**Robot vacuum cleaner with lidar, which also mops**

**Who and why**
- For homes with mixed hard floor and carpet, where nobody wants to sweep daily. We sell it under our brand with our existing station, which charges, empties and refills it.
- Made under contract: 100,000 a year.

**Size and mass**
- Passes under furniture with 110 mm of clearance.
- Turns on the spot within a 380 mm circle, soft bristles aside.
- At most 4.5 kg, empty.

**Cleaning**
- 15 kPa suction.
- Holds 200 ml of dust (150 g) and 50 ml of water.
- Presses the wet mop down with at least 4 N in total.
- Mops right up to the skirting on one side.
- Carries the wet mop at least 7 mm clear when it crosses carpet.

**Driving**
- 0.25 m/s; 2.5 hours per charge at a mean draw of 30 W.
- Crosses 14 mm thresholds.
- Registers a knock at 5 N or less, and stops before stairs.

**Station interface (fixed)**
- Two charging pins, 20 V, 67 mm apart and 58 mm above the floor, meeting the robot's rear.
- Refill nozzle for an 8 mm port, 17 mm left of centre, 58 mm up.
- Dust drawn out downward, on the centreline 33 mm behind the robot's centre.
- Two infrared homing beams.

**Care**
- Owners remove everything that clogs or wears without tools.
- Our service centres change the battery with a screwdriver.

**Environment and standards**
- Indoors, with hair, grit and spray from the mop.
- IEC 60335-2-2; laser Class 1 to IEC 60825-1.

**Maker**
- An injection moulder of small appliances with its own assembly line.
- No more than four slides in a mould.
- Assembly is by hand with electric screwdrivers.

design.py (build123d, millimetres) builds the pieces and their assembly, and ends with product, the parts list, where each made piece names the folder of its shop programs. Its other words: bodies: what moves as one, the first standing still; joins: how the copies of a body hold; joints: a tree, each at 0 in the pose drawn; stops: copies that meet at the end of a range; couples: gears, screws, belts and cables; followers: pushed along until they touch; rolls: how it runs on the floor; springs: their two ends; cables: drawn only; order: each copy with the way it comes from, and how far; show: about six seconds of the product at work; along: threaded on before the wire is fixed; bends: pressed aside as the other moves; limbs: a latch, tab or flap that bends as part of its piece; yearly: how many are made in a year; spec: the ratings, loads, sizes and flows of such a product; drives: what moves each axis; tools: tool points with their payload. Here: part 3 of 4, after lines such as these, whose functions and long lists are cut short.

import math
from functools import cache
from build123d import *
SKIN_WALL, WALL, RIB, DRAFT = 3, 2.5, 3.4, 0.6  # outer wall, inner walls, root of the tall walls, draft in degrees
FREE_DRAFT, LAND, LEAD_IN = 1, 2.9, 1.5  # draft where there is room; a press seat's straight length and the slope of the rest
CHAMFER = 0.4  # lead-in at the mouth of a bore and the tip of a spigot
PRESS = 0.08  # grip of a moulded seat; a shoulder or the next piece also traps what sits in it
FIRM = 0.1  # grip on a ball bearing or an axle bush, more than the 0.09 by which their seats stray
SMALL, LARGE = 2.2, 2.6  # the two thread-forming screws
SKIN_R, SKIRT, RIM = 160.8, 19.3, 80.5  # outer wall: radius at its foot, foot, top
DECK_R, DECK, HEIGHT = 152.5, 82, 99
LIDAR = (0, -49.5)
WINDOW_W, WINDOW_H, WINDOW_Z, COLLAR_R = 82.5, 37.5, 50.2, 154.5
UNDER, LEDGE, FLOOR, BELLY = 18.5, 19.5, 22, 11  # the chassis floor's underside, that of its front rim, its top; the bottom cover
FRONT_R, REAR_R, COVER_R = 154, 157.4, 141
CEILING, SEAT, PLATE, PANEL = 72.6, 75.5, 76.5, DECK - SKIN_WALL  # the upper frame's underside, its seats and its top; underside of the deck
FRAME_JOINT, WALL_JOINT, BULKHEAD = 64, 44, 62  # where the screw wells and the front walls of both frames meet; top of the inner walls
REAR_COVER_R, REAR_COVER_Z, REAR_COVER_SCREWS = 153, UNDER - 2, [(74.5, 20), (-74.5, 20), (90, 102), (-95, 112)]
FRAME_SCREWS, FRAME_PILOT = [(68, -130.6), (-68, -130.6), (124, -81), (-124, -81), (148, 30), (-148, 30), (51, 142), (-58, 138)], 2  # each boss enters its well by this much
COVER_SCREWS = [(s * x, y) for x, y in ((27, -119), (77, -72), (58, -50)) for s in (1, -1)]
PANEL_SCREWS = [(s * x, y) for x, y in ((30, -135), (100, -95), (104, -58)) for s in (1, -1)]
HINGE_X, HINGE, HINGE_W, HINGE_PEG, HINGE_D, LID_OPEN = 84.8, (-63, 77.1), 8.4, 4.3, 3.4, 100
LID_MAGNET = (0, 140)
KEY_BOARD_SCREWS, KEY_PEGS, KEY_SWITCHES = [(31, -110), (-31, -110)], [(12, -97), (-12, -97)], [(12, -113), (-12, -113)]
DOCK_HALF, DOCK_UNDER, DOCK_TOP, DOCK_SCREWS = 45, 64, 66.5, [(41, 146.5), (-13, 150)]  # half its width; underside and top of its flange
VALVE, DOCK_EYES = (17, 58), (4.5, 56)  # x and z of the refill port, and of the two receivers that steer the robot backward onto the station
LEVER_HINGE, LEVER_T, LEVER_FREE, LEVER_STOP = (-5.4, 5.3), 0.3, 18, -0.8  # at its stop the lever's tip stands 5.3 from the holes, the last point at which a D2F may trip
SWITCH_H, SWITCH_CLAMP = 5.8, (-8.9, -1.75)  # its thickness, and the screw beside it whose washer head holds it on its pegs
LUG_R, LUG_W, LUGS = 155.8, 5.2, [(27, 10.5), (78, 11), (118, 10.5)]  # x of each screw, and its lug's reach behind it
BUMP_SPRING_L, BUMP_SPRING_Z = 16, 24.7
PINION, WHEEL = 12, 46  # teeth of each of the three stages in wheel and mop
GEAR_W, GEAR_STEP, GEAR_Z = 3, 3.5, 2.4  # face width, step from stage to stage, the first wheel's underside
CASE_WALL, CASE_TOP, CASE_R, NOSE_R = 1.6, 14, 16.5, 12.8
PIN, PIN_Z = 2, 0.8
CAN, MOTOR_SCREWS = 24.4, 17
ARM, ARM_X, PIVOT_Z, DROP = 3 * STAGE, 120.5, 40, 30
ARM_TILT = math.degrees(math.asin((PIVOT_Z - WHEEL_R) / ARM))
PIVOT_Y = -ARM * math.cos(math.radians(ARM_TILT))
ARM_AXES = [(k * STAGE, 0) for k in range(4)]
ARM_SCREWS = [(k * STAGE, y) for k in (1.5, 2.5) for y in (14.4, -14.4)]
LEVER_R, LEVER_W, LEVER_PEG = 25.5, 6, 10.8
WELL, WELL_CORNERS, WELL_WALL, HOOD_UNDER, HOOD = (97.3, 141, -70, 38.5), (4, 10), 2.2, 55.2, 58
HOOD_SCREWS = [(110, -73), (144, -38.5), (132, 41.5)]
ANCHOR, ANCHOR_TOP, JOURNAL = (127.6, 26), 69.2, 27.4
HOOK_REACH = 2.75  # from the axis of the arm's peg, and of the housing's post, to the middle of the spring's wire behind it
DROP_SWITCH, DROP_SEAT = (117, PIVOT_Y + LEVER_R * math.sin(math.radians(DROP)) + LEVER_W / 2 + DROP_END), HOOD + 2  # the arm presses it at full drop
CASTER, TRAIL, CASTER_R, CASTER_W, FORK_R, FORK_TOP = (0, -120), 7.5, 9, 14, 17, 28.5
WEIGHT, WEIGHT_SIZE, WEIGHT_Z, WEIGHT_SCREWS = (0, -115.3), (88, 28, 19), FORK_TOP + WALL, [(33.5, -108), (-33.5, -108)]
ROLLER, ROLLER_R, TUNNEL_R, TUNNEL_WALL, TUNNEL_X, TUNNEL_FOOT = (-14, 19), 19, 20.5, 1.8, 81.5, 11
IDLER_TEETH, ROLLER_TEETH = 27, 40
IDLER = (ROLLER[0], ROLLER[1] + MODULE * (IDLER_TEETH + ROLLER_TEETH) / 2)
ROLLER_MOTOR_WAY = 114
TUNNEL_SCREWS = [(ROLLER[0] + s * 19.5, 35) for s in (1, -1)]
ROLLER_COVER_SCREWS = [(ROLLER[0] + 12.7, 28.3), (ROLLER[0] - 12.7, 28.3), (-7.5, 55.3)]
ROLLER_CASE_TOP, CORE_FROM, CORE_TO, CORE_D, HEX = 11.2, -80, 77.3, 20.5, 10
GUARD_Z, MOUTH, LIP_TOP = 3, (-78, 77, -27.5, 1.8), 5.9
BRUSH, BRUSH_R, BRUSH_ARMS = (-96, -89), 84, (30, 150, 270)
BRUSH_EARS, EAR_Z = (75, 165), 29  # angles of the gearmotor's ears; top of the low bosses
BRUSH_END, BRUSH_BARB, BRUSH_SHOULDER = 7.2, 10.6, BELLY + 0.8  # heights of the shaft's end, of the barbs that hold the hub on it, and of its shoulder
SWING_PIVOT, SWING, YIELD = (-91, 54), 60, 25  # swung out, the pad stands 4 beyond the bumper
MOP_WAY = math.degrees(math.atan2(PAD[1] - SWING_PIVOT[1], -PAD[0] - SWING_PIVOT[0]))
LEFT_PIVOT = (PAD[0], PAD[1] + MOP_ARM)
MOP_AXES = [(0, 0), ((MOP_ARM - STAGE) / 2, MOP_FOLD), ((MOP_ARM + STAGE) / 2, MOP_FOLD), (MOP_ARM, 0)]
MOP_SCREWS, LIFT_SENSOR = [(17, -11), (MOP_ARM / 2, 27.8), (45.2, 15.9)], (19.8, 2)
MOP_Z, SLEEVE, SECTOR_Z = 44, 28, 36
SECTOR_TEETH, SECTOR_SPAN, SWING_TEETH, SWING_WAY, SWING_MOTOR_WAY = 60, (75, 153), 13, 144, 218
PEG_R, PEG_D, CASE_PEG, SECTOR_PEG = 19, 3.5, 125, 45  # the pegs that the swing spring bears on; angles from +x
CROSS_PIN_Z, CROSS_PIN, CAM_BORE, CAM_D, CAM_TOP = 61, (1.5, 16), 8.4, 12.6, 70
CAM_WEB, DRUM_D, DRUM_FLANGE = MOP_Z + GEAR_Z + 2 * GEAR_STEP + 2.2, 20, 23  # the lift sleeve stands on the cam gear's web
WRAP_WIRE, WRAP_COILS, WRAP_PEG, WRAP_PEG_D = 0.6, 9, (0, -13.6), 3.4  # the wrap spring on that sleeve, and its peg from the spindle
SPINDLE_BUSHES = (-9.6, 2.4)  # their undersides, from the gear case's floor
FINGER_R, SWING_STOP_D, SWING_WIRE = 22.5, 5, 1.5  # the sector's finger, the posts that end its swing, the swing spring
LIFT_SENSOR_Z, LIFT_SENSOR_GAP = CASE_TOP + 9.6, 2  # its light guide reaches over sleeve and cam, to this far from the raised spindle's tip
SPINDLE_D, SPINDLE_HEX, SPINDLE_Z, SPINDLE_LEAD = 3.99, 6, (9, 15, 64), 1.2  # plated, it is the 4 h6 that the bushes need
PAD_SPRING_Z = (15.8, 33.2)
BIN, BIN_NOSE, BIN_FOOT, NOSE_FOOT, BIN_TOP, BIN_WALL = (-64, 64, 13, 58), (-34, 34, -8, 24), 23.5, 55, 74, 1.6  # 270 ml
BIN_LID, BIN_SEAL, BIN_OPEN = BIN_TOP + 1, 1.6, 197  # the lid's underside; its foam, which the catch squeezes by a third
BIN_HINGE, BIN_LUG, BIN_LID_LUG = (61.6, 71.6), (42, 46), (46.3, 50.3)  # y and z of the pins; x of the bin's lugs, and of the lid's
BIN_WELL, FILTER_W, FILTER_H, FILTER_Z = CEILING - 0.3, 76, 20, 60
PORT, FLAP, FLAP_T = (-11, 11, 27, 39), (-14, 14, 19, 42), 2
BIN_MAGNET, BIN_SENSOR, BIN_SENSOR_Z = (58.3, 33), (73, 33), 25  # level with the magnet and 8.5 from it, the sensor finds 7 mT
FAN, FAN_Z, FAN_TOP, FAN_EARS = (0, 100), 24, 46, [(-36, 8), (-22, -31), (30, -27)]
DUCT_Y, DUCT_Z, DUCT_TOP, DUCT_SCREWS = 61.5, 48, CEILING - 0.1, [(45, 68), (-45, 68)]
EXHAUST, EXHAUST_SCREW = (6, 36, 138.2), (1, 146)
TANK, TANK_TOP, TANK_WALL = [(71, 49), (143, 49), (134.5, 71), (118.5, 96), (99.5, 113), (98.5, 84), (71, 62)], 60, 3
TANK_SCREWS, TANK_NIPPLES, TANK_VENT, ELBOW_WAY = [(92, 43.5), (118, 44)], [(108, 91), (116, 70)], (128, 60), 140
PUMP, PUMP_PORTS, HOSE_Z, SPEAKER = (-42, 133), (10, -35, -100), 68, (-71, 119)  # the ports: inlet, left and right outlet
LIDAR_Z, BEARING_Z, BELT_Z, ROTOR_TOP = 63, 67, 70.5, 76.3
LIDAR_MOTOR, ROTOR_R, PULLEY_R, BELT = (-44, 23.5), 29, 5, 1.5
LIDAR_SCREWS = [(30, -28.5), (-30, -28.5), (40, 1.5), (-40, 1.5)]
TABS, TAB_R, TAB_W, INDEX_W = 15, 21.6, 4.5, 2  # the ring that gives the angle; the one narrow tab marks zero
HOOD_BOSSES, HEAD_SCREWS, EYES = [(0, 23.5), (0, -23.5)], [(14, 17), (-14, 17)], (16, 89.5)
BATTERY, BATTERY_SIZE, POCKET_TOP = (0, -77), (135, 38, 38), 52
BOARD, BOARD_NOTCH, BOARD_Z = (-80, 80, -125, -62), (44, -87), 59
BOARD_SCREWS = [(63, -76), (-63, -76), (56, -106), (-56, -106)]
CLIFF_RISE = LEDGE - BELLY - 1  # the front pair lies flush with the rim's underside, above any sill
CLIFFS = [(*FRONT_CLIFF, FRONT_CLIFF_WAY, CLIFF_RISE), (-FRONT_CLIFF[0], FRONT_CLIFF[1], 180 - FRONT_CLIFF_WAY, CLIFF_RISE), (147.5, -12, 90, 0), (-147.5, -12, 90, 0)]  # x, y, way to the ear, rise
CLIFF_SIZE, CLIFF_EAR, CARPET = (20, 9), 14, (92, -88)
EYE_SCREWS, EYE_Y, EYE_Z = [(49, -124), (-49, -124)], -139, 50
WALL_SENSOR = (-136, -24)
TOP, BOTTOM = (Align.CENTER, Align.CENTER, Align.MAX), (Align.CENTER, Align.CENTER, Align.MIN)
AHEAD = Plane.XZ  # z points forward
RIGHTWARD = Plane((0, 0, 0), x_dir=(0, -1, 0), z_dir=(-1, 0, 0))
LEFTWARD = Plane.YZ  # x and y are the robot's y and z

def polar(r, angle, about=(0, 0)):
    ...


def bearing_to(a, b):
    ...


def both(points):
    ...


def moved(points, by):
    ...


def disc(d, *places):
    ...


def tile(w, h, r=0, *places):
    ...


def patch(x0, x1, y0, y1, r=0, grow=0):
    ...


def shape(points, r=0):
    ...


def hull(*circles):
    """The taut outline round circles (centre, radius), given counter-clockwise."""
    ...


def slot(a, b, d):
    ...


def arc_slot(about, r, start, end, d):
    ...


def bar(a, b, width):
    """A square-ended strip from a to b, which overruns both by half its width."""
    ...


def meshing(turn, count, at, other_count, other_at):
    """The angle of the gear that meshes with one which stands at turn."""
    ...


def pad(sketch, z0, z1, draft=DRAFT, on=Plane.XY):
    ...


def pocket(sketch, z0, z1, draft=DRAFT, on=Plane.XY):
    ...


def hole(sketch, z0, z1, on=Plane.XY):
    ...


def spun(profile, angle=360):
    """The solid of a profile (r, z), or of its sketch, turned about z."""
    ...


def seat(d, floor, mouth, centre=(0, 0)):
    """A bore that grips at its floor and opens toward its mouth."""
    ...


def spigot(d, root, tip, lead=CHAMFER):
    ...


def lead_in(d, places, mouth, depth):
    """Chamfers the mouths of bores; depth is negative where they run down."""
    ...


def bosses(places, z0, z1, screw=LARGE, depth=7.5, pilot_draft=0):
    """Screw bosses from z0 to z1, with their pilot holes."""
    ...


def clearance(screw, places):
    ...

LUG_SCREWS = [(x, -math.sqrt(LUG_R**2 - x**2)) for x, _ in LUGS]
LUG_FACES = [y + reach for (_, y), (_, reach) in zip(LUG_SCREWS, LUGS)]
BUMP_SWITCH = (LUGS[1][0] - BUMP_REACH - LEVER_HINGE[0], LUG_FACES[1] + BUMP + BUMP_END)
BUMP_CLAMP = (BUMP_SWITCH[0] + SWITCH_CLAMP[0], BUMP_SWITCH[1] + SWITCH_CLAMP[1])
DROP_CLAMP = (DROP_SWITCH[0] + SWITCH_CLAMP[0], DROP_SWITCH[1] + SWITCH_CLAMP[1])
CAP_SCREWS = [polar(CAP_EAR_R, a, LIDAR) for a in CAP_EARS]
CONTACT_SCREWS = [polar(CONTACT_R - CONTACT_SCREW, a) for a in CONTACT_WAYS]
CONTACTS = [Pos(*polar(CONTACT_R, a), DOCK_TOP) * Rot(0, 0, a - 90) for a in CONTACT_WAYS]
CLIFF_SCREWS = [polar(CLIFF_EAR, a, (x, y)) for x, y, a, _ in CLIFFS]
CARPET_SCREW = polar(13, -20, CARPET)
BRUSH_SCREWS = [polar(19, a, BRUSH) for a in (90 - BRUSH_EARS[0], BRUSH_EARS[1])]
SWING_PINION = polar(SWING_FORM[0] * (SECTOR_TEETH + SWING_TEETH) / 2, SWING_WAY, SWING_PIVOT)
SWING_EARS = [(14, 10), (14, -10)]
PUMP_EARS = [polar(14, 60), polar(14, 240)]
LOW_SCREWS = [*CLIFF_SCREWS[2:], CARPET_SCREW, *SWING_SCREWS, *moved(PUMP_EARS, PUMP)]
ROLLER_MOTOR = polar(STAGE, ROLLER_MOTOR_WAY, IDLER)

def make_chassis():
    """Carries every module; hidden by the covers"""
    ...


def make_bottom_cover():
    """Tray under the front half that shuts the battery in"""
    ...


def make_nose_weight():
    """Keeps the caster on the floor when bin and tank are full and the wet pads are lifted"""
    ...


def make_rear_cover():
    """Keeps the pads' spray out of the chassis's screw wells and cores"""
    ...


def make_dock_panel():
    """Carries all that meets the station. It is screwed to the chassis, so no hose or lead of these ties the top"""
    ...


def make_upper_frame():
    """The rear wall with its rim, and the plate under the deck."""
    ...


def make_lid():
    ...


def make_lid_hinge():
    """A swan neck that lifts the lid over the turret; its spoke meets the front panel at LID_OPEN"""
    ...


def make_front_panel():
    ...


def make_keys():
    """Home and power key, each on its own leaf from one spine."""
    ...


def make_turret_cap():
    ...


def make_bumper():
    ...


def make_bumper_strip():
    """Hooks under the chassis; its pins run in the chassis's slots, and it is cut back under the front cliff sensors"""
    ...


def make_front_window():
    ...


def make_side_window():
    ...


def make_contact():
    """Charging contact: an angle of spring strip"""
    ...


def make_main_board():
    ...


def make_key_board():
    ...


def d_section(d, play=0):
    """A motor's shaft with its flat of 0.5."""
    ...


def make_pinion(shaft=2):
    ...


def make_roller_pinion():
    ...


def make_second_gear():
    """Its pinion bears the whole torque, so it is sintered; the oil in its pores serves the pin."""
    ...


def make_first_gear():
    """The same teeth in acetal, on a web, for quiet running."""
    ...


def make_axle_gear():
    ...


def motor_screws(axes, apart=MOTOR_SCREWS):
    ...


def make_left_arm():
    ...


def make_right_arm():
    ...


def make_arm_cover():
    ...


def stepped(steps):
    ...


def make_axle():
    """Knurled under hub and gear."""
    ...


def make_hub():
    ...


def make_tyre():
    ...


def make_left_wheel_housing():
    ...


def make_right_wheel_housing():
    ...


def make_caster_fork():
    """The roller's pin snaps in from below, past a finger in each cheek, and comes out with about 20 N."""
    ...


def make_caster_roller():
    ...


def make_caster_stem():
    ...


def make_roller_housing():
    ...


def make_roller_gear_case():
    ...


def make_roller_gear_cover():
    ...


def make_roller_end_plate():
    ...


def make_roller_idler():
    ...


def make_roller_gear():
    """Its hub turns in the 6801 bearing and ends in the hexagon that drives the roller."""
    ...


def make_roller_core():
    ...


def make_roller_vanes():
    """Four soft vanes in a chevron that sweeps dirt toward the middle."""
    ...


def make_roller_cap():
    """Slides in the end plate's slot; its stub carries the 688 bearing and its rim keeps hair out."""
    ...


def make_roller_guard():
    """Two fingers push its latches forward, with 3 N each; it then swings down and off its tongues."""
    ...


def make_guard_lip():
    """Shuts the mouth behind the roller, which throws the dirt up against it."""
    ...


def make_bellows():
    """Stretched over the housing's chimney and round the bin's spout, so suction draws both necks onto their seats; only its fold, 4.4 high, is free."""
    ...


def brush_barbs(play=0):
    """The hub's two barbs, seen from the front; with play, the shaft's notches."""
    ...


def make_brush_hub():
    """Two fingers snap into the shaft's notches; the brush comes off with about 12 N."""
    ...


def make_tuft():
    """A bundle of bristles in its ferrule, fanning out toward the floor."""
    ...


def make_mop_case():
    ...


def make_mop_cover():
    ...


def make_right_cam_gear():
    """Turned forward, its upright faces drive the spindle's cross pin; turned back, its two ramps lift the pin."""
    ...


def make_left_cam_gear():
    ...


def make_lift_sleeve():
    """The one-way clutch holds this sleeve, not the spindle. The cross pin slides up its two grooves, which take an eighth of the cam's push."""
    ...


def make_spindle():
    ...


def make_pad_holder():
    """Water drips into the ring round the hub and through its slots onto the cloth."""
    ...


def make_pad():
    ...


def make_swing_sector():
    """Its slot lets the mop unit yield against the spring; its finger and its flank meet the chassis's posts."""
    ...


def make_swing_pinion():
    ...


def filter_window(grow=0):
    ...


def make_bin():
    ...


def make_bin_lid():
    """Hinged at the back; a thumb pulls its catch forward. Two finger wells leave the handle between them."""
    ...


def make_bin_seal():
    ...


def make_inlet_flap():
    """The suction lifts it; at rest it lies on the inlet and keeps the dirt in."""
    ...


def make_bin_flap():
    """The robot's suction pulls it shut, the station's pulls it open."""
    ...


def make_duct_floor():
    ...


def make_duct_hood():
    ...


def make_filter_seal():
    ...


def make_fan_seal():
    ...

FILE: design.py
def make_battery_pad():
    with BuildPart() as cushion:
        pad(tile(BATTERY_SIZE[0] - 1, 20, 3), 0, 1.5, 0)
    return cushion.part


def make_exhaust_duct():
    x0, x1, front = EXHAUST
    outline = patch(x0, x1, front, 200) & disc(2 * REAR_R - 0.6)
    with BuildPart() as duct:
        pad(outline + slot(EXHAUST_SCREW, (x0 + 4, EXHAUST_SCREW[1]), 8), FAN_TOP, FAN_TOP + 2, 0)
        pad(outline, FAN_TOP, FLOOR)
        pad(tile(10, 2, 0, (VALVE[0], VALVE_Y - 12.2)), FAN_TOP + 2, VALVE[1] - 2.2)  # backs the refill valve against the station's nozzle
        pocket(patch(x0 + 2, x1 - 2, front - 2, 200), FLOOR, FAN_TOP)
        hole(clearance(LARGE, [EXHAUST_SCREW]), FAN_TOP, FAN_TOP + 2)
    return duct.part


def tank_outline(inset=0):
    with BuildSketch() as sketch:
        add(shape(TANK, 5))
        if inset:
            offset(amount=-inset)
    return sketch.sketch


def make_tank():
    with BuildPart() as tank:
        pad(tank_outline(), TANK_TOP, FLOOR)
        pocket(tank_outline(TANK_WALL), TANK_TOP, FLOOR + TANK_WALL)
    return tank.part

def make_tank_lid():
    """With sockets for the outlet elbow, on its dip tube, and for the refill elbow and the breather."""
    outlet = TANK_NIPPLES[0]
    with BuildPart() as lid:
        pad(tank_outline() + [slot(at, (at[0], at[1] + 9), 8) for at in TANK_SCREWS], TANK_TOP, TANK_TOP + 2, 0)
        pad(tank_outline(TANK_WALL + 0.05), TANK_TOP, TANK_TOP - 2)
        hole(tank_outline(TANK_WALL + 1.4), TANK_TOP - 2, TANK_TOP)
        pad(disc(6.6, *TANK_NIPPLES), TANK_TOP + 2, TANK_TOP + 3)
        pad(disc(6.8, outlet), TANK_TOP, FLOOR + 4.5)
        pocket(disc(3.8, outlet), FLOOR + 4.5, TANK_TOP)
        hole(disc(3 - PRESS, *TANK_NIPPLES, TANK_VENT) + clearance(LARGE, TANK_SCREWS), TANK_TOP, TANK_TOP + 5)
    return lid.part


# Lidar, about its own axis


def make_lidar_base():
    """Spigot for the 6804 bearing, and the ring of tabs that gives the angle"""
    floor = LIDAR_Z + 2
    outline = lambda inset: hull(((0, 0), 34 - inset), (LIDAR_MOTOR, 14 - inset))
    with BuildPart() as base:
        pad(outline(0) + [slot((x * 0.7, y * 0.7), (x, y), 8) for x, y in LIDAR_SCREWS], LIDAR_Z, floor, 0)
        pad(outline(0), floor, floor + 3, 2)
        pocket(outline(1.5), floor + 3, floor, 2)
        pocket(disc(8, *LIDAR_SCREWS), floor + 3, floor, 2)
        pad(disc(23), floor, BEARING_Z, 0)
        spigot(20 + FIRM, BEARING_Z, BEARING_Z + 6.8)
        pocket(disc(16.3), BEARING_Z + 6.8, floor, FREE_DRAFT)
        pad(Sketch() + [tile(1.4, TAB_W if k else INDEX_W, 0, Rot(0, 0, 360 * k / TABS) * Pos(TAB_R, 0)) for k in range(TABS)], floor, BELT_Z + 1)
        pad(disc(7.8, *LIDAR_SCREWS[:2]) - disc(5.6, *LIDAR_SCREWS[:2]), LIDAR_Z, LIDAR_Z - 1.5, 0)  # collars that locate it on two bosses
        lead_in(5.6, LIDAR_SCREWS[:2], LIDAR_Z - 1.5, CHAMFER)
        hole(disc(10) + disc(6.1, LIDAR_MOTOR) + disc(2.2, *motor_screws([LIDAR_MOTOR, (0, 0)])) + clearance(LARGE, LIDAR_SCREWS), LIDAR_Z, floor)
    return base.part


def belt_groove(r):
    """A groove with sloping flanks, on whose floor the belt's middle runs at r."""
    floor = r - BELT / 2 - 0.01
    add(spun([(floor, BELT_Z - 0.6), (r + 1, BELT_Z - 1.15), (r + 1, BELT_Z + 1.15), (floor, BELT_Z + 0.6)]), mode=Mode.SUBTRACT)


def make_lidar_rotor():
    """Pulley and turntable in one"""
    under = BEARING_Z + 7.5
    with BuildPart() as rotor:
        pad(disc(2 * ROTOR_R + 1.2), ROTOR_TOP, BELT_Z - 2)
        pocket(disc(2 * ROTOR_R - 4), BELT_Z - 2, under, 1.5)
        pad(disc(35.8), under, BEARING_Z, FREE_DRAFT)
        seat(32 - FIRM, BEARING_Z + 7, BEARING_Z)
        pocket(disc(29.2), BEARING_Z + 7, under, 10)
        belt_groove(ROTOR_R)
        pad(disc(4.8, *HEAD_SCREWS), ROTOR_TOP, ROTOR_TOP + 3.5)
        pocket(disc(0.8 * SMALL, *HEAD_SCREWS), ROTOR_TOP + 3.5, under)
        pocket(patch(-25.2, -18.2, -3, 3, grow=0.05), under, ROTOR_TOP, 1.5)
        hole(disc(16) + clearance(SMALL, HOOD_BOSSES), under, ROTOR_TOP)
    return rotor.part


def eye_windows():
    return tile(10.5, 8, 3, *both([EYES]))


def make_lidar_hood():
    top = HEIGHT - 2.8
    with BuildPart() as hood:
        add(spun([(0, ROTOR_TOP), (ROTOR_R + 0.3, ROTOR_TOP), (ROTOR_R - 0.05, top - 1), (ROTOR_R - 1, top), (0, top)]))
        pocket(disc(2 * ROTOR_R - 2.6), ROTOR_TOP, top - 1.6, 1)
        bosses(HOOD_BOSSES, top - 1.6, ROTOR_TOP, SMALL, 11, DRAFT)
        hole(eye_windows(), 15, 31, AHEAD)
    return hood.part


def make_lidar_pulley():
    """Pressed on the motor's knurled shaft"""
    with BuildPart() as pulley:
        pad(disc(2 * PULLEY_R + 1.4), BELT_Z - 1.7, BELT_Z + 1.7, 0)
        pad(disc(5), BELT_Z - 1.7, BELT_Z - 4.3, 0)
        belt_groove(PULLEY_R)
        hole(disc(1.94), BELT_Z - 4.3, BELT_Z + 1.7)
    return pulley.part




def tube(outer, inner, length):
    with BuildPart() as part:
        Cylinder(outer / 2, length, align=BOTTOM)
        if inner:
            Cylinder(inner / 2, length, align=BOTTOM, mode=Mode.SUBTRACT)
    return part.part


WHEEL_SPRING_Z = PIVOT_Z + LEVER_R
WHEEL_SPRING_Y = (PIVOT_Y - HOOK_REACH, ANCHOR[1] + HOOK_REACH)
SPRINGS = {  # wire, outside diameter, active coils, free length, fitted length
    "wheel": (0.8, 7, 43.25, 47, WHEEL_SPRING_Y[1] - WHEEL_SPRING_Y[0]),  # the robot's weight keeps the arms on their upper stops
    "bumper": (0.4, 5, 9, 19, BUMP_SPRING_L),
    "pad": (0.55, 7.5, 9, 26, PAD_SPRING_Z[1] - PAD_SPRING_Z[0]),  # with their weight, the two pads press with 5.7 N
}
WHEEL_SPRING_TENSION = 3  # N, wound into its close coils


def coil(name):
    wire, outer, _, _, fitted = SPRINGS[name]
    return tube(outer, outer - 2 * wire, fitted)


def make_wheel_spring():
    """Its hooks stand at right angles, one round the arm's peg and one round the housing's post"""
    wire, outer, _, _, fitted = SPRINGS["wheel"]
    mean, inner, neck = outer - wire, outer - 2 * wire, outer - 1.5 * wire
    loop = lambda d: slot((0, mean / 2), (0, 2 * mean), d)
    hook = (loop(outer) - loop(inner)) & patch(-outer, outer, 0, neck)  # a flat loop, drawn to the middle of the wire
    with BuildPart() as spring:
        for end in (Plane.XZ, Plane((0, 0, fitted), x_dir=(0, 1, 0), z_dir=(-1, 0, 0))):
            pad(hook, -wire / 2, wire / 2, 0, end)
        pad(disc(outer) - disc(inner), neck, fitted - neck, 0)
    return spring.part


def make_bumper_spring():
    return coil("bumper")


def make_pad_spring():
    return coil("pad")




def make_screw(d, length, head, high, pointed=True):
    """Pan head; the shank points to -z."""
    point = [(0.1 * d, -length), (d / 2, 0.8 * d - length)] if pointed else [(0.38 * d, -length), (d / 2, 0.12 * d - length)]
    with BuildPart() as screw:
        add(spun([(0, -length), *point, (d / 2, 0), (head / 2, 0), (head / 2, 0.55 * high), (0.33 * head, high), (0, high)]))
        hole(tile(d, 0.25 * d) + tile(0.25 * d, d), 0.45 * high, high)
    return screw.part


def make_pin(d, length):
    with BuildPart() as pin:
        Cylinder(d / 2, length, align=BOTTOM)
        chamfer(pin.edges().filter_by(GeomType.CIRCLE), 0.1 * d)
    return pin.part


def bearing_rings(bore, outside, width):
    """Inner and outer ring of a ball bearing."""
    split = bore + 0.32 * (outside - bore)
    return tube(split, bore, width), tube(outside, split + 0.1, width)


def make_motor(d, length, boss, boss_h, shaft, apart, thread, encoder=False):
    """A brushed can motor: face on z = 0, tapped holes along x."""
    with BuildPart() as motor:
        Cylinder(d / 2, length, align=TOP)
        chamfer(motor.edges().group_by(Axis.Z)[-1], 0.5)
        Cylinder(boss / 2, boss_h, align=BOTTOM)
        hole(disc(shaft + 0.04), -3, boss_h)
        hole(disc(thread, *both([(apart / 2, 0)])), 0, -3)
        pad(tile(0.5, 2.5, 0, *both([(0.33 * d, 0)])), -length, -length - 1.2, 0)  # terminals
        if encoder:
            pad(disc(d - 1), -length - 1.2, -length - 2.2, 0)  # Hall board
            pad(disc(13), -length - 2.2, -length - 4.4, 0)  # guard over the magnet disc
    return motor.part


def make_shaft(d, length, flat=0):
    """flat: the height from which it has one."""
    with BuildPart() as shaft:
        pad(disc(d), -2.9, length, 0)
        chamfer(shaft.edges().group_by(Axis.Z)[-1], 0.2)
        if flat:
            hole(patch(-d, d, d / 2 - 0.5, d), flat, length)
    return shaft.part


def make_brush_motor():
    ears = moved(BRUSH_SCREWS, (-BRUSH[0], -BRUSH[1]))
    with BuildPart() as motor:
        pad(disc(30), FLOOR + 1, 37, 0)
        pad(disc(CAN, (-2, 1)), 37, 55, 0)
        pad(disc(10), BELLY + 1, FLOOR + 1, 0)
        pad(Sketch() + [slot((0, 0), ear, 7) for ear in ears], EAR_Z, EAR_Z + 2, 0)
        hole(clearance(LARGE, ears), EAR_Z, EAR_Z + 2)
        hole(disc(7.2), BELLY + 1, FLOOR)
    return motor.part


def make_brush_shaft():
    with BuildPart() as shaft:
        pad(disc(7.1), BRUSH_SHOULDER, FLOOR - 0.1, 0)
        pad(tile(5, 5), BRUSH_END, BRUSH_SHOULDER, 0)
        hole(brush_barbs(0.08), -3, 3, AHEAD)
    return shaft.part


def make_swing_motor():
    with BuildPart() as motor:
        pad(patch(-6, 12, -6, 6, 1), FLOOR + 0.5, FLOOR + 12, 0)
        pad(disc(12, (0, FLOOR + 6.3)) & patch(-6, 6, FLOOR + 1.3, FLOOR + 11.3), 12, 27, 0, LEFTWARD)
        pad(slot(*SWING_EARS, 5.5), EAR_Z, EAR_Z + 1.2, 0)
        hole(clearance(SMALL, SWING_EARS), EAR_Z, EAR_Z + 1.2)
        pad(disc(4), FLOOR - 1.5, FLOOR + 0.5, 0)  # pilot
        hole(disc(3.04), FLOOR + 6, FLOOR + 12)
    return motor.part


def make_swing_shaft():
    with BuildPart() as shaft:
        pad(disc(3), FLOOR + 6.1, SECTOR_Z - 0.5, 0)
        pad(d_section(3), SECTOR_Z - 0.5, SECTOR_Z + GEAR_W + 0.5, 0)
    return shaft.part


SPRING_LEG_TURN = math.degrees(math.asin((PEG_D + SWING_WIRE) / 2 / PEG_R))
SPRING_LEGS = [(CASE_PEG - SPRING_LEG_TURN, MOP_Z - 1.1), (SECTOR_PEG + SPRING_LEG_TURN, SECTOR_Z + GEAR_W + 1.1)]  # angle, height


def make_swing_spring():
    with BuildPart() as spring:
        pad(disc(SLEEVE + 1.2 + 2 * SWING_WIRE) - disc(SLEEVE + 1.2), SPRING_LEGS[1][1] - 0.9, SPRING_LEGS[0][1] + 0.9, 0)
        for angle, z in SPRING_LEGS:
            add(Solid.make_cylinder(SWING_WIRE / 2, 6.5, Plane((*polar(SLEEVE / 2 + 1.3, angle), z), z_dir=(*polar(1, angle), 0))))
    return spring.part


def make_clutch():
    """A wrap spring with its eye on a peg. It slips on the sleeve with 2 N mm while the pad mops, and tightens when the sleeve turns back; turned over, it serves the other pad."""
    r = DRUM_D / 2 + WRAP_WIRE / 2 + 0.01
    leg = bar(WRAP_PEG, polar(r, bearing_to((0, 0), WRAP_PEG) + math.degrees(math.acos(r / math.hypot(*WRAP_PEG)))), WRAP_WIRE - 0.1)
    with BuildPart() as spring:
        pad(disc(2 * r + WRAP_WIRE) - disc(2 * r - WRAP_WIRE), 0, WRAP_WIRE * WRAP_COILS, 0)
        pad(leg + disc(WRAP_PEG_D + 2 * WRAP_WIRE, WRAP_PEG) - disc(WRAP_PEG_D - PRESS, WRAP_PEG), 0, WRAP_WIRE, 0)
    return spring.part


def make_fan():
    x0, x1, mouth = EXHAUST
    scroll = lambda inset: hull(((0, 0), 33 - inset), ((3, 4), 31 - inset)) + patch(x0 + 1 + inset, x1 - 1 - inset, 0, mouth - FAN[1] - 0.2 + inset)
    with BuildPart() as fan:
        pad(scroll(0), FAN_Z, FAN_TOP, 0)
        pad(Sketch() + [slot((0, 0), ear, 7) for ear in FAN_EARS], EAR_Z, EAR_Z + 2, 0)
        hole(scroll(1.8), FAN_Z + 2, FAN_TOP - 2)
        pad(disc(28), FAN_Z + 2, FAN_Z + 11, 0)  # brushless motor
        hole(disc(24), FAN_TOP - 2, FAN_TOP)
        hole(disc(3.04), FAN_Z + 4, FAN_Z + 11)
        hole(clearance(LARGE, FAN_EARS), EAR_Z, EAR_Z + 2)
    return fan.part


def make_impeller():
    back = FAN_Z + 11.5
    with BuildPart() as impeller:
        pad(disc(3), FAN_Z + 4.1, back + 3, 0)
        pad(disc(60), back, back + 1, 0)
        pad(Sketch() + [arc_slot(polar(14, a), 18, a + 45, a + 130, 1) for a in range(0, 360, 40)], back + 1, back + 7, 0)
        pad(disc(60) - disc(24), back + 7, back + 8, 0)
    return impeller.part


def make_pump():
    with BuildPart() as pump:
        pad(disc(17), FLOOR + 0.5, 44, 0)
        pad(disc(21), 44, HOSE_Z - 4, 0)
        pad(disc(10), HOSE_Z - 4, HOSE_Z + 3, 0)
        add([Solid.make_cylinder(1.1, 9, Plane((0, 0, HOSE_Z), z_dir=(*polar(1, a), 0))) for a in PUMP_PORTS])
        pad(slot(*PUMP_EARS, 6), EAR_Z, EAR_Z + 1.2, 0)
        hole(clearance(SMALL, PUMP_EARS), EAR_Z, EAR_Z + 1.2)
    return pump.part


def make_elbow():
    with BuildPart() as elbow:
        stepped([(3, TANK_TOP, TANK_TOP + 3), (5, TANK_TOP + 3, HOSE_Z + 2)])
        pad(disc(2.2, (0, HOSE_Z)), 0, 7, 0, LEFTWARD)
    return elbow.part


def make_breather():
    with BuildPart() as breather:
        stepped([(3, TANK_TOP - 0.5, TANK_TOP + 2), (7, TANK_TOP + 2, TANK_TOP + 4.5)])
    return breather.part


def make_valve():
    with BuildPart() as valve:
        stepped([(8 + PRESS, 0, 3), (11, 3, 11), (2.2, 11, 16)])  # the barb takes a hose of 2 x 3
        hole(disc(4), 0, 4)
    return valve.part


def make_filter():
    """A pleated E11 pack in a gasketed frame; its flange lies on z = 0."""
    with BuildPart() as pack:
        pad(filter_window(2.5), -1, 0, 0)
        pad(tile(4, 10, 0, *both([(FILTER_W / 2 + 3, FILTER_Z)])), -1, 0, 0)
        pad(tile(6.5, 10, 1, *both([(FILTER_W / 2 + 6.7, FILTER_Z)])), -2.4, -1, 0)  # a finger tab at each end
        pad(filter_window(PRESS / 2), 0, 10, 0)
        hole(tile(1.5, FILTER_H - 4, 0, *((x, FILTER_Z) for x in range(-33, 34, 3))), -1, 8.5)
    return pack.part


def make_battery():
    length, width, height = BATTERY_SIZE
    with BuildPart() as pack:
        pad(tile(width, height, 9, (0, height / 2)), -length / 2, length / 2, 0, LEFTWARD)
    return pack.part


def make_speaker():
    with BuildPart() as speaker:
        add(spun([(0, 1), (12, 0.3), (12, 0), (14, 0), (14, 1.2), (11, 2.6), (6.75, 2.6), (6.75, 5), (0, 5)]))
    return speaker.part


def make_switch():
    """Lever microswitch 12.8 x 6.5 x 5.8, about its middle plane; the lever is on +y."""
    with BuildPart() as case:
        pad(patch(-6.4, 6.4, -1.5, 5), -2.9, 2.9, 0)
        pad(tile(0.5, 3.5, 0, (-5.08, -3.25), (0, -3.25), (5.08, -3.25)), -0.6, 0.6, 0)
        hole(disc(2, (-3.25, 0), (3.25, 0)), -2.9, 2.9)
        hole(disc(1.24, LEVER_HINGE), -1.7, 1.7)
    return case.part


def make_switch_lever():
    with BuildPart() as lever:
        pad(disc(1.2) + patch(0, 10.8, -LEVER_T / 2, LEVER_T / 2), -1.6, 1.6, 0)
    return lever.part


def ear(at, z):
    pad(slot((0, 0), at, 5.5), z, z + 1.2, 0)
    hole(clearance(SMALL, [at]), z, z + 1.2)


def make_cliff_sensor():
    with BuildPart() as sensor:
        pad(tile(*CLIFF_SIZE, 1), BELLY + 1, EAR_Z + 1.2, 0)
        hole(tile(1.2, CLIFF_SIZE[1]), BELLY + 1, BELLY + 5)  # divider between sender and receiver
        ear((CLIFF_EAR, 0), EAR_Z)
    return sensor.part


def make_carpet_sensor():
    with BuildPart() as sensor:
        pad(disc(16), BELLY + 1, EAR_Z + 1.2, 0)
        ear((CARPET_SCREW[0] - CARPET[0], CARPET_SCREW[1] - CARPET[1]), EAR_Z)
    return sensor.part


def make_small_sensor():
    """A sensor on a strip of board, with its screw hole at the origin."""
    with BuildPart() as sensor:
        pad(patch(-3, 8.5, -3, 3, 1), 0, 1.2, 0)
        pad(patch(4, 8.5, -2.5, 2.5), 1.2, 4.5, 0)
        hole(clearance(SMALL, [(0, 0)]), 0, 1.2)
    return sensor.part


def make_lift_sensor():
    """Its light guide passes over the lift sleeve, which it must not see."""
    spindle = MOP_AXES[3]
    reach = math.dist(LIFT_SENSOR, spindle) - SPINDLE_D / 2 - LIFT_SENSOR_GAP
    with BuildPart() as sensor:
        add(make_small_sensor())
        pad(Rot(0, 0, bearing_to(LIFT_SENSOR, spindle)) * patch(8, reach, -1.5, 1.5), 2.9, 4.5, 0)
    return sensor.part


def make_wall_sensor():
    with BuildPart() as sensor:
        pad(patch(-13, -6, -9, 9, 1), -19, 1.2, 0)
        pad(slot((-8, 0), (0, 0), 5.5), 0, 1.2, 0)
        hole(clearance(SMALL, [(0, 0)]), 0, 1.2)
        hole(disc(5, (-4.5, -11), (4.5, -11)), -13, -12, LEFTWARD)
    return sensor.part


def make_dock_sensor():
    """Two infrared receivers side by side; each sees one of the station's beams."""
    x, z = DOCK_EYES
    with BuildPart() as sensor:
        pad(tile(2 * x + 7, 8, 1, (0, z)), -151, -157.15, 0, AHEAD)
        pad(disc(5, *both([DOCK_EYES])), -157.15, -160.2, 0, AHEAD)
    return sensor.part


def make_obstacle_sensor():
    """Two line lasers with a camera between them."""
    y = EYE_Y
    with BuildPart() as sensor:
        pad(patch(-34, 34, y - 5, y + 8, 2), EYE_Z - 11, EYE_Z + 13, 0)
        pad(Sketch() + [slot((math.copysign(32, at[0]), y + 2), at, 7) for at in EYE_SCREWS], EYE_Z, EYE_Z + 2, 0)
        pad(disc(9, (0, WINDOW_Z), (-25, WINDOW_Z), (25, WINDOW_Z)), 5 - y, 8 - y, 0, AHEAD)
        hole(clearance(LARGE, EYE_SCREWS), EYE_Z, EYE_Z + 2)
    return sensor.part


def make_optical_head():
    """Laser, lens and their board, with the light barrier that hangs over the ring of tabs."""
    z = ROTOR_TOP + 3.5
    with BuildPart() as head:
        pad((disc(53) & patch(-27, 27, -12, 20.2)), z, z + 1.2, 0)
        pad(patch(-22, 22, -10, 10, 3), z + 1.2, z + 14.2, 0)
        pad(disc(8.5, *both([EYES])), 10, 17.5, 0, AHEAD)
        pad(patch(-24.8, -18.6, -2.5, 2.5), BELT_Z - 1, z, 0)
        hole(patch(-22.9, -20.3, -3, 3), BELT_Z - 1, BELT_Z + 1.8)
        hole(clearance(SMALL, HEAD_SCREWS), z, z + 1.2)
    return head.part


def make_belt():
    with BuildPart() as belt:
        path = Pos(0, 0, BELT_Z) * hull(((0, 0), ROTOR_R), (LIDAR_MOTOR, PULLEY_R)).face().outer_wire()
        add(Solid.sweep(Face(Wire.make_circle(BELT / 2, Plane(path @ 0, z_dir=path % 0))), path))
    return belt.part


# Places


def at(point, z=0, turn=0):
    return Pos(*point, z) * Rot(0, 0, turn)


def from_above(points, z, on=Location()):
    return [on * at(p, z) for p in points]


def from_below(points, z, on=Location()):
    return [on * at(p, z) * Rot(180, 0, 0) for p in points]


def train(axes):
    """Places of the motor, its shaft, its pinion and the two cluster gears, in mesh with an output gear that stands at 0."""
    turns = [0]
    for k in (3, 2, 1):
        turns.insert(0, meshing(turns[0], WHEEL, axes[k], PINION, axes[k - 1]))
    clusters = [at(axes[k], GEAR_Z + (k - 1) * GEAR_STEP, turns[k]) for k in (1, 2)]
    return Rot(0, 0, bearing_to(*axes[:2]) + 90), at(axes[0], 0, turns[0]), at(axes[0], GEAR_Z - 0.3, turns[0]), *clusters


SIDES = {"left": 1, "right": -1}
ARMS = [Plane((s * ARM_X, PIVOT_Y, PIVOT_Z), x_dir=(0, *polar(1, -ARM_TILT)), z_dir=(s, 0, 0)).location for s in SIDES.values()]
AXLES = [arm * at(ARM_AXES[3], 0, s * ARM_TILT) for arm, s in zip(ARMS, SIDES.values())]
MOPS = [at(LEFT_PIVOT, MOP_Z, -90), at(SWING_PIVOT, MOP_Z, MOP_WAY)]
SPINDLES = [mop * at(MOP_AXES[3], -MOP_Z) for mop in MOPS]
GEAR_BOXES = [(arm, ARM_AXES, ARM_SCREWS) for arm in ARMS] + [(mop, MOP_AXES, MOP_SCREWS) for mop in MOPS]
DRIVE_END, IDLE_END = (Pos(s * TUNNEL_X, 0, 0) * LEFTWARD.location for s in (1, -1))
ROLLER_AXIS = LEFTWARD.location * at(ROLLER)
IDLER_TURN = meshing(0, ROLLER_TEETH, ROLLER, IDLER_TEETH, IDLER)
ROLLER_PINION_TURN = meshing(IDLER_TURN, WHEEL, IDLER, PINION, ROLLER_MOTOR)
SWING_TURN = meshing(0, SECTOR_TEETH, SWING_PIVOT, SWING_TEETH, SWING_PINION)
TURRET = at(LIDAR)
CASTER_AXIS = at(CASTER) * LEFTWARD.location * at((TRAIL, CASTER_R))
REARWARD = Rot(-90, 0, 0)
SWITCHES = [at((s * x, y), z + SWITCH_H / 2) * Rot(180, 90 - 90 * s, 0) for (x, y), z in ((DROP_SWITCH, DROP_SEAT), (BUMP_SWITCH, FLOOR)) for s in SIDES.values()]
VALVE_Y = math.sqrt((SKIN_R - 1.3) ** 2 - VALVE[0] ** 2)
SENSOR_SCREWS = [(LOW_SCREWS, EAR_Z), (CLIFF_SCREWS[:2], EAR_Z + CLIFF_RISE), ([BIN_SENSOR], BIN_SENSOR_Z), ([WALL_SENSOR], HOOD + 6.5)]
MODULE_SCREWS = [(BRUSH_SCREWS, EAR_Z), (moved(FAN_EARS, FAN), EAR_Z), (TANK_SCREWS, TANK_TOP), (DUCT_SCREWS, DUCT_Z), ([EXHAUST_SCREW], FAN_TOP), (EYE_SCREWS, EYE_Z), (moved(LIDAR_SCREWS, LIDAR), LIDAR_Z)]

if __name__ == "__main__":
    small, large, motor_screw = make_screw(SMALL, 6.5, 4.2, 1.83), make_screw(LARGE, 8, 4.9, 2.16), make_screw(2, 4, 4, 1.6, False)
    spring_screw, roller_motor_screw = make_screw(SMALL, 6.5, 6.5, 1.6), make_screw(2.5, 4, 5, 2.1, False)
    gear_pin, motor_shaft, small_bush, washer, magnet = make_pin(PIN, 14), make_shaft(2, 8, GEAR_Z - 0.3), tube(7, 4, 3), tube(9, 4.3, 0.8), tube(6, 0, 2)
    wheel_motor, mop_motor = make_motor(CAN, 30.8, 6.4, 1.5, 2, MOTOR_SCREWS, 2, True), make_motor(CAN, 20, 6.4, 1.5, 2, MOTOR_SCREWS, 2)
    lidar_inner, lidar_outer = bearing_rings(20, 32, 7)
    drive_inner, drive_outer = bearing_rings(12, 21, 5)
    cap_inner, cap_outer = bearing_rings(8, 16, 5)
    lid_hinge, contact, arm_cover, axle, axle_gear, tyre = make_lid_hinge(), make_contact(), make_arm_cover(), make_axle(), make_axle_gear(), make_tyre()
    first_gear, second_gear, elbow, lift_sleeve, clutch = make_first_gear(), make_second_gear(), make_elbow(), make_lift_sleeve(), make_clutch()
    mop_case, mop_cover, spindle, pad_holder, cloth = make_mop_case(), make_mop_cover(), make_spindle(), make_pad_holder(), make_pad()
    switch, switch_lever, lift_sensor, cliff_sensor, tuft = make_switch(), make_switch_lever(), make_lift_sensor(), make_cliff_sensor(), make_tuft()
    assembly = Compound(children=[
        Location() * make_chassis(),  # Chassis-1
        Location() * make_bottom_cover(),  # Bottom cover-1
        Location() * make_rear_cover(),  # Rear cover-1
        at(WEIGHT, WEIGHT_Z) * make_nose_weight(),  # Nose weight-1
        Location() * make_upper_frame(),  # Upper frame-1
        Location() * make_dock_panel(),  # Dock panel-1
        Location() * make_front_panel(),  # Front panel-1
        Location() * make_keys(),  # Keys-1
        Location() * make_lid(),  # Lid-1
        *[Pos(x, *HINGE) * LEFTWARD.location * lid_hinge for x in (HINGE_X, -HINGE_X)],  # Lid hinge
        TURRET * make_turret_cap(),  # Turret cap-1
        Location() * make_bumper(),  # Bumper-1
        Location() * make_bumper_strip(),  # Bumper strip-1
        AHEAD.location * make_front_window(),  # Front window-1
        RIGHTWARD.location * make_side_window(),  # Side window-1
        *[at(p, BUMP_SPRING_Z) * REARWARD * make_bumper_spring() for p in both([(LUGS[0][0], LUG_FACES[0])])],  # Bumper spring
        *[p * contact for p in CONTACTS],  # Charging contact
        *[at(p, z) * magnet for p, z in ((LID_MAGNET, PLATE - 2), (LID_MAGNET, PLATE + 0.2), (BIN_MAGNET, BIN_FOOT + BIN_WALL))],  # Magnet
        *[p * Pos(0, 0, SPINDLE_Z[0] - 2) * magnet for p in SPINDLES],  # Magnet
        # wheel modules
        Location() * make_left_wheel_housing(),  # Left wheel housing-1
        Location() * make_right_wheel_housing(),  # Right wheel housing-1
        ARMS[0] * make_left_arm(),  # Left arm-1
        ARMS[1] * make_right_arm(),  # Right arm-1
        *[arm * arm_cover for arm in ARMS],  # Arm cover
        *[arm * train(ARM_AXES)[0] * wheel_motor for arm in ARMS],  # Wheel motor
        *[arm * train(ARM_AXES)[1] * motor_shaft for arm in ARMS],  # Wheel motor shaft
        *[arm * at(ARM_AXES[3], GEAR_Z + 2 * GEAR_STEP) * axle_gear for arm in ARMS],  # Axle gear
        *[p * axle for p in AXLES],  # Axle
        *[p * make_hub() for p in AXLES],  # Hub
        *[p * tyre for p in AXLES],  # Tyre
        *[p * Pos(0, 0, -3) * tube(10, 6, 6) for p in AXLES],  # Axle bush
        *[p * Pos(0, 0, 13.6) * small_bush for p in AXLES],  # Small bush
        *[at((s * ANCHOR[0], WHEEL_SPRING_Y[0]), WHEEL_SPRING_Z) * REARWARD * Rot(0, 0, 90) * make_wheel_spring() for s in SIDES.values()],  # Wheel spring
        *[arm * at(polar(s * LEVER_R, 90 + s * ARM_TILT), LEVER_PEG) * spring_screw for arm, s in zip(ARMS, SIDES.values())],  # Spring screw
        *[p * spring_screw for p in from_above(both([ANCHOR]), ANCHOR_TOP)],  # Spring screw
        # the gear trains of both wheels and both mops
        *[box * train(axes)[2] * make_pinion() for box, axes, _ in GEAR_BOXES],  # Pinion
        *[box * train(axes)[3] * first_gear for box, axes, _ in GEAR_BOXES],  # First gear
        *[box * train(axes)[4] * second_gear for box, axes, _ in GEAR_BOXES],  # Second gear
        *[p * gear_pin for box, axes, _ in GEAR_BOXES for p in from_above(axes[1:3], PIN_Z, box)],  # Gear pin
        *[p * motor_screw for box, axes, _ in GEAR_BOXES for p in from_above(motor_screws(axes), CASE_WALL, box)],  # Motor screw
        *[p * small for box, _, screws in GEAR_BOXES for p in from_above(screws, CASE_TOP + CASE_WALL, box)],  # Gear case screw
        # mop units
        *[mop * mop_case for mop in MOPS],  # Mop case
        *[mop * mop_cover for mop in MOPS],  # Mop cover
        *[mop * train(MOP_AXES)[0] * mop_motor for mop in MOPS],  # Mop motor
        *[mop * train(MOP_AXES)[1] * motor_shaft for mop in MOPS],  # Mop motor shaft
        SPINDLES[0] * make_left_cam_gear(),  # Left cam gear-1
        SPINDLES[1] * make_right_cam_gear(),  # Right cam gear-1
        *[p * spindle for p in SPINDLES],  # Spindle
        *[p * Pos(-CROSS_PIN[1] / 2, 0, CROSS_PIN_Z) * Rot(0, 90, 0) * make_pin(*CROSS_PIN) for p in SPINDLES],  # Cross pin
        *[p * Pos(0, 0, MOP_Z + z) * small_bush for z in SPINDLE_BUSHES for p in SPINDLES],  # Small bush
        *[p * Pos(0, 0, CAM_WEB) * lift_sleeve for p in SPINDLES],  # Lift sleeve
        *[p * Pos(0, 0, MOP_Z + CASE_TOP + CASE_WALL + k * WRAP_WIRE * WRAP_COILS) * Rot(0, 180 * k, 0) * clutch for k, p in enumerate(SPINDLES)],  # One-way clutch
        *[p * Pos(0, 0, z) * washer for p in SPINDLES for z in (SPINDLE_Z[1], PAD_SPRING_Z[1])],  # Spring washer
        *[p * Pos(0, 0, PAD_SPRING_Z[0]) * make_pad_spring() for p in SPINDLES],  # Pad spring
        *[p * pad_holder for p in SPINDLES],  # Pad holder
        *[p * cloth for p in SPINDLES],  # Pad
        *[mop * at(LIFT_SENSOR, LIFT_SENSOR_Z) * lift_sensor for mop in MOPS],  # Lift sensor
        *[mop * at(LIFT_SENSOR, LIFT_SENSOR_Z + 1.2) * small for mop in MOPS],  # Lift sensor screw
        at(SWING_PIVOT, SECTOR_Z) * make_swing_sector(),  # Swing sector-1
        at(SWING_PIVOT) * make_swing_spring(),  # Swing spring-1
        at(SWING_PINION, 0, SWING_MOTOR_WAY) * make_swing_motor(),  # Swing motor-1
        at(SWING_PINION, 0, SWING_TURN) * make_swing_shaft(),  # Swing motor shaft-1

        at(SWING_PINION, SECTOR_Z - 0.5, SWING_TURN) * make_swing_pinion(),  # Swing pinion-1
        # caster
        at(CASTER) * make_caster_fork(),  # Caster fork-1
        at(CASTER) * make_caster_stem(),  # Caster stem-1
        CASTER_AXIS * make_caster_roller(),  # Caster roller-1
        CASTER_AXIS * Pos(0, 0, -10) * make_pin(3, 20),  # Caster pin-1
        # roller module
        Location() * make_roller_housing(),  # Roller housing-1
        DRIVE_END * make_roller_gear_case(),  # Roller gear case-1
        DRIVE_END * make_roller_gear_cover(),  # Roller gear cover-1
        IDLE_END * make_roller_end_plate(),  # Roller end plate-1
        DRIVE_END * at(ROLLER_MOTOR, 0, ROLLER_MOTOR_WAY + 90) * make_motor(27.7, 37.8, 10, 2, 2.3, 16, 2.5),  # Roller motor-1
        DRIVE_END * at(ROLLER_MOTOR, 0, ROLLER_PINION_TURN) * make_shaft(2.3, 10.5, 6.9),  # Roller motor shaft-1
        DRIVE_END * at(ROLLER_MOTOR, 6.9, ROLLER_PINION_TURN) * make_roller_pinion(),  # Roller pinion-1
        DRIVE_END * at(IDLER, 2.5, IDLER_TURN) * make_roller_idler(),  # Roller idler-1
        DRIVE_END * at(IDLER, 0.6) * make_pin(PIN, 12),  # Idler pin-1
        DRIVE_END * at(ROLLER) * make_roller_gear(),  # Roller gear-1
        DRIVE_END * at(ROLLER, -3.6) * drive_inner,  # Drive bearing inner-1
        DRIVE_END * at(ROLLER, -3.6) * drive_outer,  # Drive bearing outer-1
        ROLLER_AXIS * make_roller_core(),  # Roller core-1
        ROLLER_AXIS * make_roller_vanes(),  # Roller vanes-1
        ROLLER_AXIS * make_roller_cap(),  # Roller cap-1
        ROLLER_AXIS * Pos(0, 0, CORE_FROM) * cap_inner,  # Cap bearing inner-1
        ROLLER_AXIS * Pos(0, 0, CORE_FROM) * cap_outer,  # Cap bearing outer-1
        Location() * make_roller_guard(),  # Roller guard-1
        Pos(0, MOUTH[3], 0) * AHEAD.location * make_guard_lip(),  # Guard lip-1
        Location() * make_bellows(),  # Bellows-1
        *[p * roller_motor_screw for p in from_above(motor_screws([ROLLER_MOTOR, IDLER], 16), 1.5, DRIVE_END)],  # Roller motor screw
        *[p * small for p in from_above(ROLLER_COVER_SCREWS, ROLLER_CASE_TOP + CASE_WALL, DRIVE_END)],  # Roller screw
        *[p * small for p in from_above(TUNNEL_SCREWS, 2, DRIVE_END) + from_below(TUNNEL_SCREWS, -2, IDLE_END)],  # Roller screw
        # side brush
        at(BRUSH) * make_brush_motor(),  # Brush motor-1
        at(BRUSH) * make_brush_shaft(),  # Brush motor shaft-1
        at(BRUSH) * make_brush_hub(),  # Brush hub-1
        *[at(BRUSH, 0, a) * tuft for a in BRUSH_ARMS],  # Tuft
        # air and water
        Location() * make_bin(),  # Bin-1
        Location() * make_bin_lid(),  # Bin lid-1
        Pos(0, 0, BIN_LID - BIN_SEAL) * make_bin_seal(),  # Bin seal-1
        *[Pos(s * BIN_LUG[0], *BIN_HINGE) * Rot(0, 90 * s, 0) * make_pin(PIN, 8) for s in SIDES.values()],  # Bin pin
        Pos(0, 0, NOSE_FOOT + BIN_WALL) * make_inlet_flap(),  # Inlet flap-1
        Pos(0, 0, BIN_FOOT - FLAP_T) * make_bin_flap(),  # Bin flap-1
        Pos(0, BIN[3], 0) * AHEAD.location * make_filter(),  # Filter-1
        Pos(0, DUCT_Y, 0) * AHEAD.location * make_filter_seal(),  # Filter seal-1
        Location() * make_duct_floor(),  # Duct floor-1
        Location() * make_duct_hood(),  # Duct hood-1
        at(FAN, DUCT_Z - 3) * make_fan_seal(),  # Fan seal-1
        at(FAN) * make_fan(),  # Fan-1
        at(FAN) * make_impeller(),  # Impeller-1
        Location() * make_exhaust_duct(),  # Exhaust duct-1
        Location() * make_tank(),  # Tank-1
        Location() * make_tank_lid(),  # Tank lid-1
        *[at(p, 0, ELBOW_WAY) * elbow for p in TANK_NIPPLES],  # Elbow
        at(TANK_VENT) * make_breather(),  # Breather-1
        at(PUMP) * make_pump(),  # Pump-1
        Pos(VALVE[0], VALVE_Y, VALVE[1]) * AHEAD.location * make_valve(),  # Refill valve-1
        # lidar
        TURRET * make_lidar_base(),  # Lidar base-1
        TURRET * make_lidar_rotor(),  # Lidar rotor-1
        TURRET * make_lidar_hood(),  # Lidar hood-1
        TURRET * make_optical_head(),  # Optical head-1
        TURRET * Pos(0, 0, BEARING_Z) * lidar_inner,  # Lidar bearing inner-1
        TURRET * Pos(0, 0, BEARING_Z) * lidar_outer,  # Lidar bearing outer-1
        TURRET * Pos(0, 0, LIDAR_Z + 2) * tube(15.95, 5, 8.8),  # Fixed coil-1
        TURRET * Pos(0, 0, BEARING_Z + 7.5) * tube(15.95, 5, 4),  # Turning coil-1
        TURRET * at(LIDAR_MOTOR, LIDAR_Z, bearing_to(LIDAR_MOTOR, (0, 0)) + 90) * make_motor(CAN, 12.3, 6, 1.2, 2, MOTOR_SCREWS, 2),  # Lidar motor-1
        TURRET * at(LIDAR_MOTOR, LIDAR_Z) * make_shaft(2, 8),  # Lidar motor shaft-1
        TURRET * at(LIDAR_MOTOR) * make_lidar_pulley(),  # Lidar pulley-1
        TURRET * make_belt(),  # Lidar belt-1
        *[p * motor_screw for p in from_above(motor_screws([LIDAR_MOTOR, (0, 0)]), LIDAR_Z + 2, TURRET)],  # Motor screw
        *[p * small for p in from_above(HEAD_SCREWS, ROTOR_TOP + 4.7, TURRET) + from_below(HOOD_BOSSES, BEARING_Z + 7.5, TURRET)],  # Lidar screw
        # electrics
        at(BATTERY, BELLY + 2) * make_battery(),  # Battery-1
        at(BATTERY, POCKET_TOP - 1.5) * make_battery_pad(),  # Battery pad-1
        Pos(0, 0, BOARD_Z) * make_main_board(),  # Main board-1
        Pos(0, 0, SEAT) * make_key_board(),  # Key board-1
        Location() * make_obstacle_sensor(),  # Obstacle sensor-1
        at(WALL_SENSOR, HOOD + 6.5) * make_wall_sensor(),  # Wall sensor-1
        *[at((x, y), rise, a) * cliff_sensor for x, y, a, rise in CLIFFS],  # Cliff sensor
        at(CARPET) * make_carpet_sensor(),  # Carpet sensor-1
        at(BIN_SENSOR, BIN_SENSOR_Z, 180) * make_small_sensor(),  # Bin sensor-1
        Location() * make_dock_sensor(),  # Dock sensor-1
        at(SPEAKER, FLOOR) * make_speaker(),  # Speaker-1
        *[p * switch for p in SWITCHES],  # Switch
        *[p * at(LEVER_HINGE, 0, LEVER_FREE) * switch_lever for p in SWITCHES],  # Switch lever
        *[p * spring_screw for p in from_above(both([DROP_CLAMP]), DROP_SEAT + SWITCH_H) + from_above(both([BUMP_CLAMP]), FLOOR + SWITCH_H)],  # Switch screw
        # screws of the body
        *[p * small for points, z in SENSOR_SCREWS for p in from_above(points, z + 1.2)],  # Sensor screw
        *[p * large for points, z in MODULE_SCREWS for p in from_above(points, z + 2)],  # Module screw
        *[p * large for p in from_above(both(HOOD_SCREWS), HOOD) + from_above(DOCK_SCREWS, DOCK_TOP)],  # Housing screw
        *[p * make_screw(LARGE, 7, 4.9, 2.16) for p in from_above(BOARD_SCREWS, BOARD_Z + 1.6)],  # Board screw
        *[p * make_screw(LARGE, 25, 4.9, 2.16) for p in from_above(WEIGHT_SCREWS, WEIGHT_Z + WEIGHT_SIZE[2])],  # Weight screw
        *[p * large for p in from_below(FRAME_SCREWS, FRAME_JOINT - WALL)],  # Frame screw
        *[p * large for p in from_below(COVER_SCREWS, UNDER - 2) + from_below(REAR_COVER_SCREWS, FLOOR - 2)],  # Cover screw
        *[p * small for p in from_above(CAP_SCREWS, SEAT + 1.4) + from_above(KEY_BOARD_SCREWS, SEAT + 1)],  # Deck screw
        *[p * small for p in from_below(PANEL_SCREWS, CEILING + 1) + from_above(CONTACT_SCREWS, DOCK_TOP)],  # Panel screw
        *[p * small for p in from_below(both(LUG_SCREWS), SKIRT - 1.4)],  # Strip screw
    ])


# The product

UP, DOWN, LEFT, RIGHT, FRONT, BACK = [0, 0, 1], [0, 0, -1], [1, 0, 0], [-1, 0, 0], [0, -1, 0], [0, 1, 0]
WHITE, GREY, BLACK = "#f2f2f5 plastic", "#b9bbc0 plastic", "#1c1c1e plastic"


def copies(name, first, last=None):
    return [f"{name}-{k}" for k in range(first, (last or first) + 1)]


def firsts(*names):
    return [f"{name}-1" for name in names]


def spot(place, point=(0, 0), z=0):
    return [round(v, 3) for v in (place * Pos(*point, z)).position]


def made(material, finish, *names, **words):
    return {name: {"folder": name.lower().replace(" ", "_"), "material": material, "finish": finish, **words} for name in names}


def standard(size, *names):
    return {name: {"bought": size} for name in names}


def unit(sold_as, material, finish, grams, *names, **words):
    return {name: {"bought": sold_as, "material": material, "finish": finish, "grams": g, **words} for name, g in zip(names, grams)}


def motor(name, sold_as, grams, apart=MOTOR_SCREWS, thread=2, pitch=0.4, shaft_grams=0.27):
    threads = [{"male": False, "d": thread, "pitch": pitch, "from": [x, 0, 0], "to": [x, 0, -3]} for x in (apart / 2, -apart / 2)]
    return unit(sold_as, "steel", "zinc steel", [grams], name, threads=threads) | unit(sold_as, "steel", "steel", [shaft_grams], f"{name} shaft")


def hinge(name, on, point, axis, **words):
    return {"name": name, "type": "hinge", "on": on, "moves": name, "at": point, "axis": axis, **words}


def couple(follows, drive, ratio, follower, driver):
    return {"follows": follows, "drive": drive, "ratio": ratio, "between": [follower, driver]}


def put(names, way=None, travel=30, **words):
    return {"put": [names] if isinstance(names, str) else names, **({"from": way, "travel": travel} if way else {}), **words}


def group(name, *steps):
    return {"group": name, "steps": list(steps)}


pieces = {
    **made("PC-ABS", WHITE, "Chassis", "Upper frame", "Dock panel", "Turret cap", "Lid hinge", "Left wheel housing", "Right wheel housing"),
    **made("ABS", WHITE, "Lid", "Front panel", "Bumper", "Hub", "Duct floor", "Duct hood", "Exhaust duct"),
    **made("PC-ABS", "#d4d5d9 plastic", "Bottom cover", "Rear cover", "Bumper strip"),
    **made("PC", "#e6e6ea plastic", "Keys"),
    **made("PC", "#0c0c0e plastic", "Front window", "Side window"),
    **made("ABS", GREY, "Roller housing", "Roller gear case", "Roller gear cover", "Roller end plate", "Roller guard", "Roller core", "Pad holder"),
    **made("ABS", BLACK, "Lidar base", "Lidar rotor"),
    **made("ABS", "#d9601c plastic", "Lidar hood"),
    **made("ABS", "clear", "Bin", "Bin lid"),  # clear ABS
    **made("PA6-GF30", GREY, "Left arm", "Right arm", "Arm cover", "Mop case", "Mop cover"),
    **made("sintered steel", "steel", "Pinion", "Roller pinion", "Axle gear", "Swing pinion", "Lift sleeve", "Nose weight"),
    **made("sintered bronze", "bronze", "Second gear"),
    **made("PA6", "#e8dfc4 plastic", "Roller gear"),
    **made("PA6", BLACK, "Caster roller", "Brush hub"),
    **made("acetal (POM)", "white plastic", "First gear", "Roller idler", "Left cam gear", "Right cam gear", "Swing sector", "Lidar pulley", "Roller cap"),
    **made("acetal (POM)", BLACK, "Caster fork"),
    **made("PP", "#dfe6ea plastic", "Tank", "Tank lid"),
    **made("TPE", "black rubber", "Tyre"),
    **made("TPE", "#d9601c rubber", "Roller vanes"),
    **made("rubber EPDM", "black rubber", "Bin flap", "Inlet flap", "Guard lip"),
    **made("silicone", "dark grey rubber", "Bellows"),
    **made("foam", "dark grey foam", "Filter seal", "Fan seal", "Bin seal", "Battery pad"),
    **made("felt", "#d8d8d8 felt", "Pad"),
    **made("cold-heading steel C10C", "zinc steel", "Axle", "Caster stem"),
    **made("case-hardening steel 16MnCr5", "nickel", "Spindle"),
    **made("phosphor bronze", "gold", "Charging contact"),
    **made("spring steel", "steel", "Wheel spring", "Bumper spring"),
    **made("stainless steel 304", "steel", "Pad spring"),
    **made("FR4", "green", "Main board", "Key board"),
    **standard("TAPPING 2.2x6.5", "Gear case screw", "Lift sensor screw", "Roller screw", "Lidar screw", "Sensor screw", "Deck screw", "Panel screw", "Strip screw"),
    **standard("TAPPING 2.6x8", "Module screw", "Housing screw", "Frame screw", "Cover screw"), **standard("TAPPING 2.6x7", "Board screw"), **standard("TAPPING 2.6x25", "Weight screw"),
    **standard("ISO7045 M2x4", "Motor screw"), **standard("ISO7045 M2.5x4", "Roller motor screw"),  # both with a thread-locking patch
    **standard("ISO7089 M4", "Spring washer"),
    **standard("ISO2338 2x14", "Gear pin"), **standard("ISO2338 2x12", "Idler pin"), **unit("plain pin 3 x 20", "stainless steel 304", "stainless steel", [1.1], "Caster pin"),
    **standard("BEARING 6804", "Lidar bearing inner", "Lidar bearing outer"), **standard("BEARING 688", "Cap bearing inner", "Cap bearing outer"),
    **standard("BEARING 6801", "Drive bearing inner", "Drive bearing outer"), **standard("MAGNET 6x2", "Magnet"),
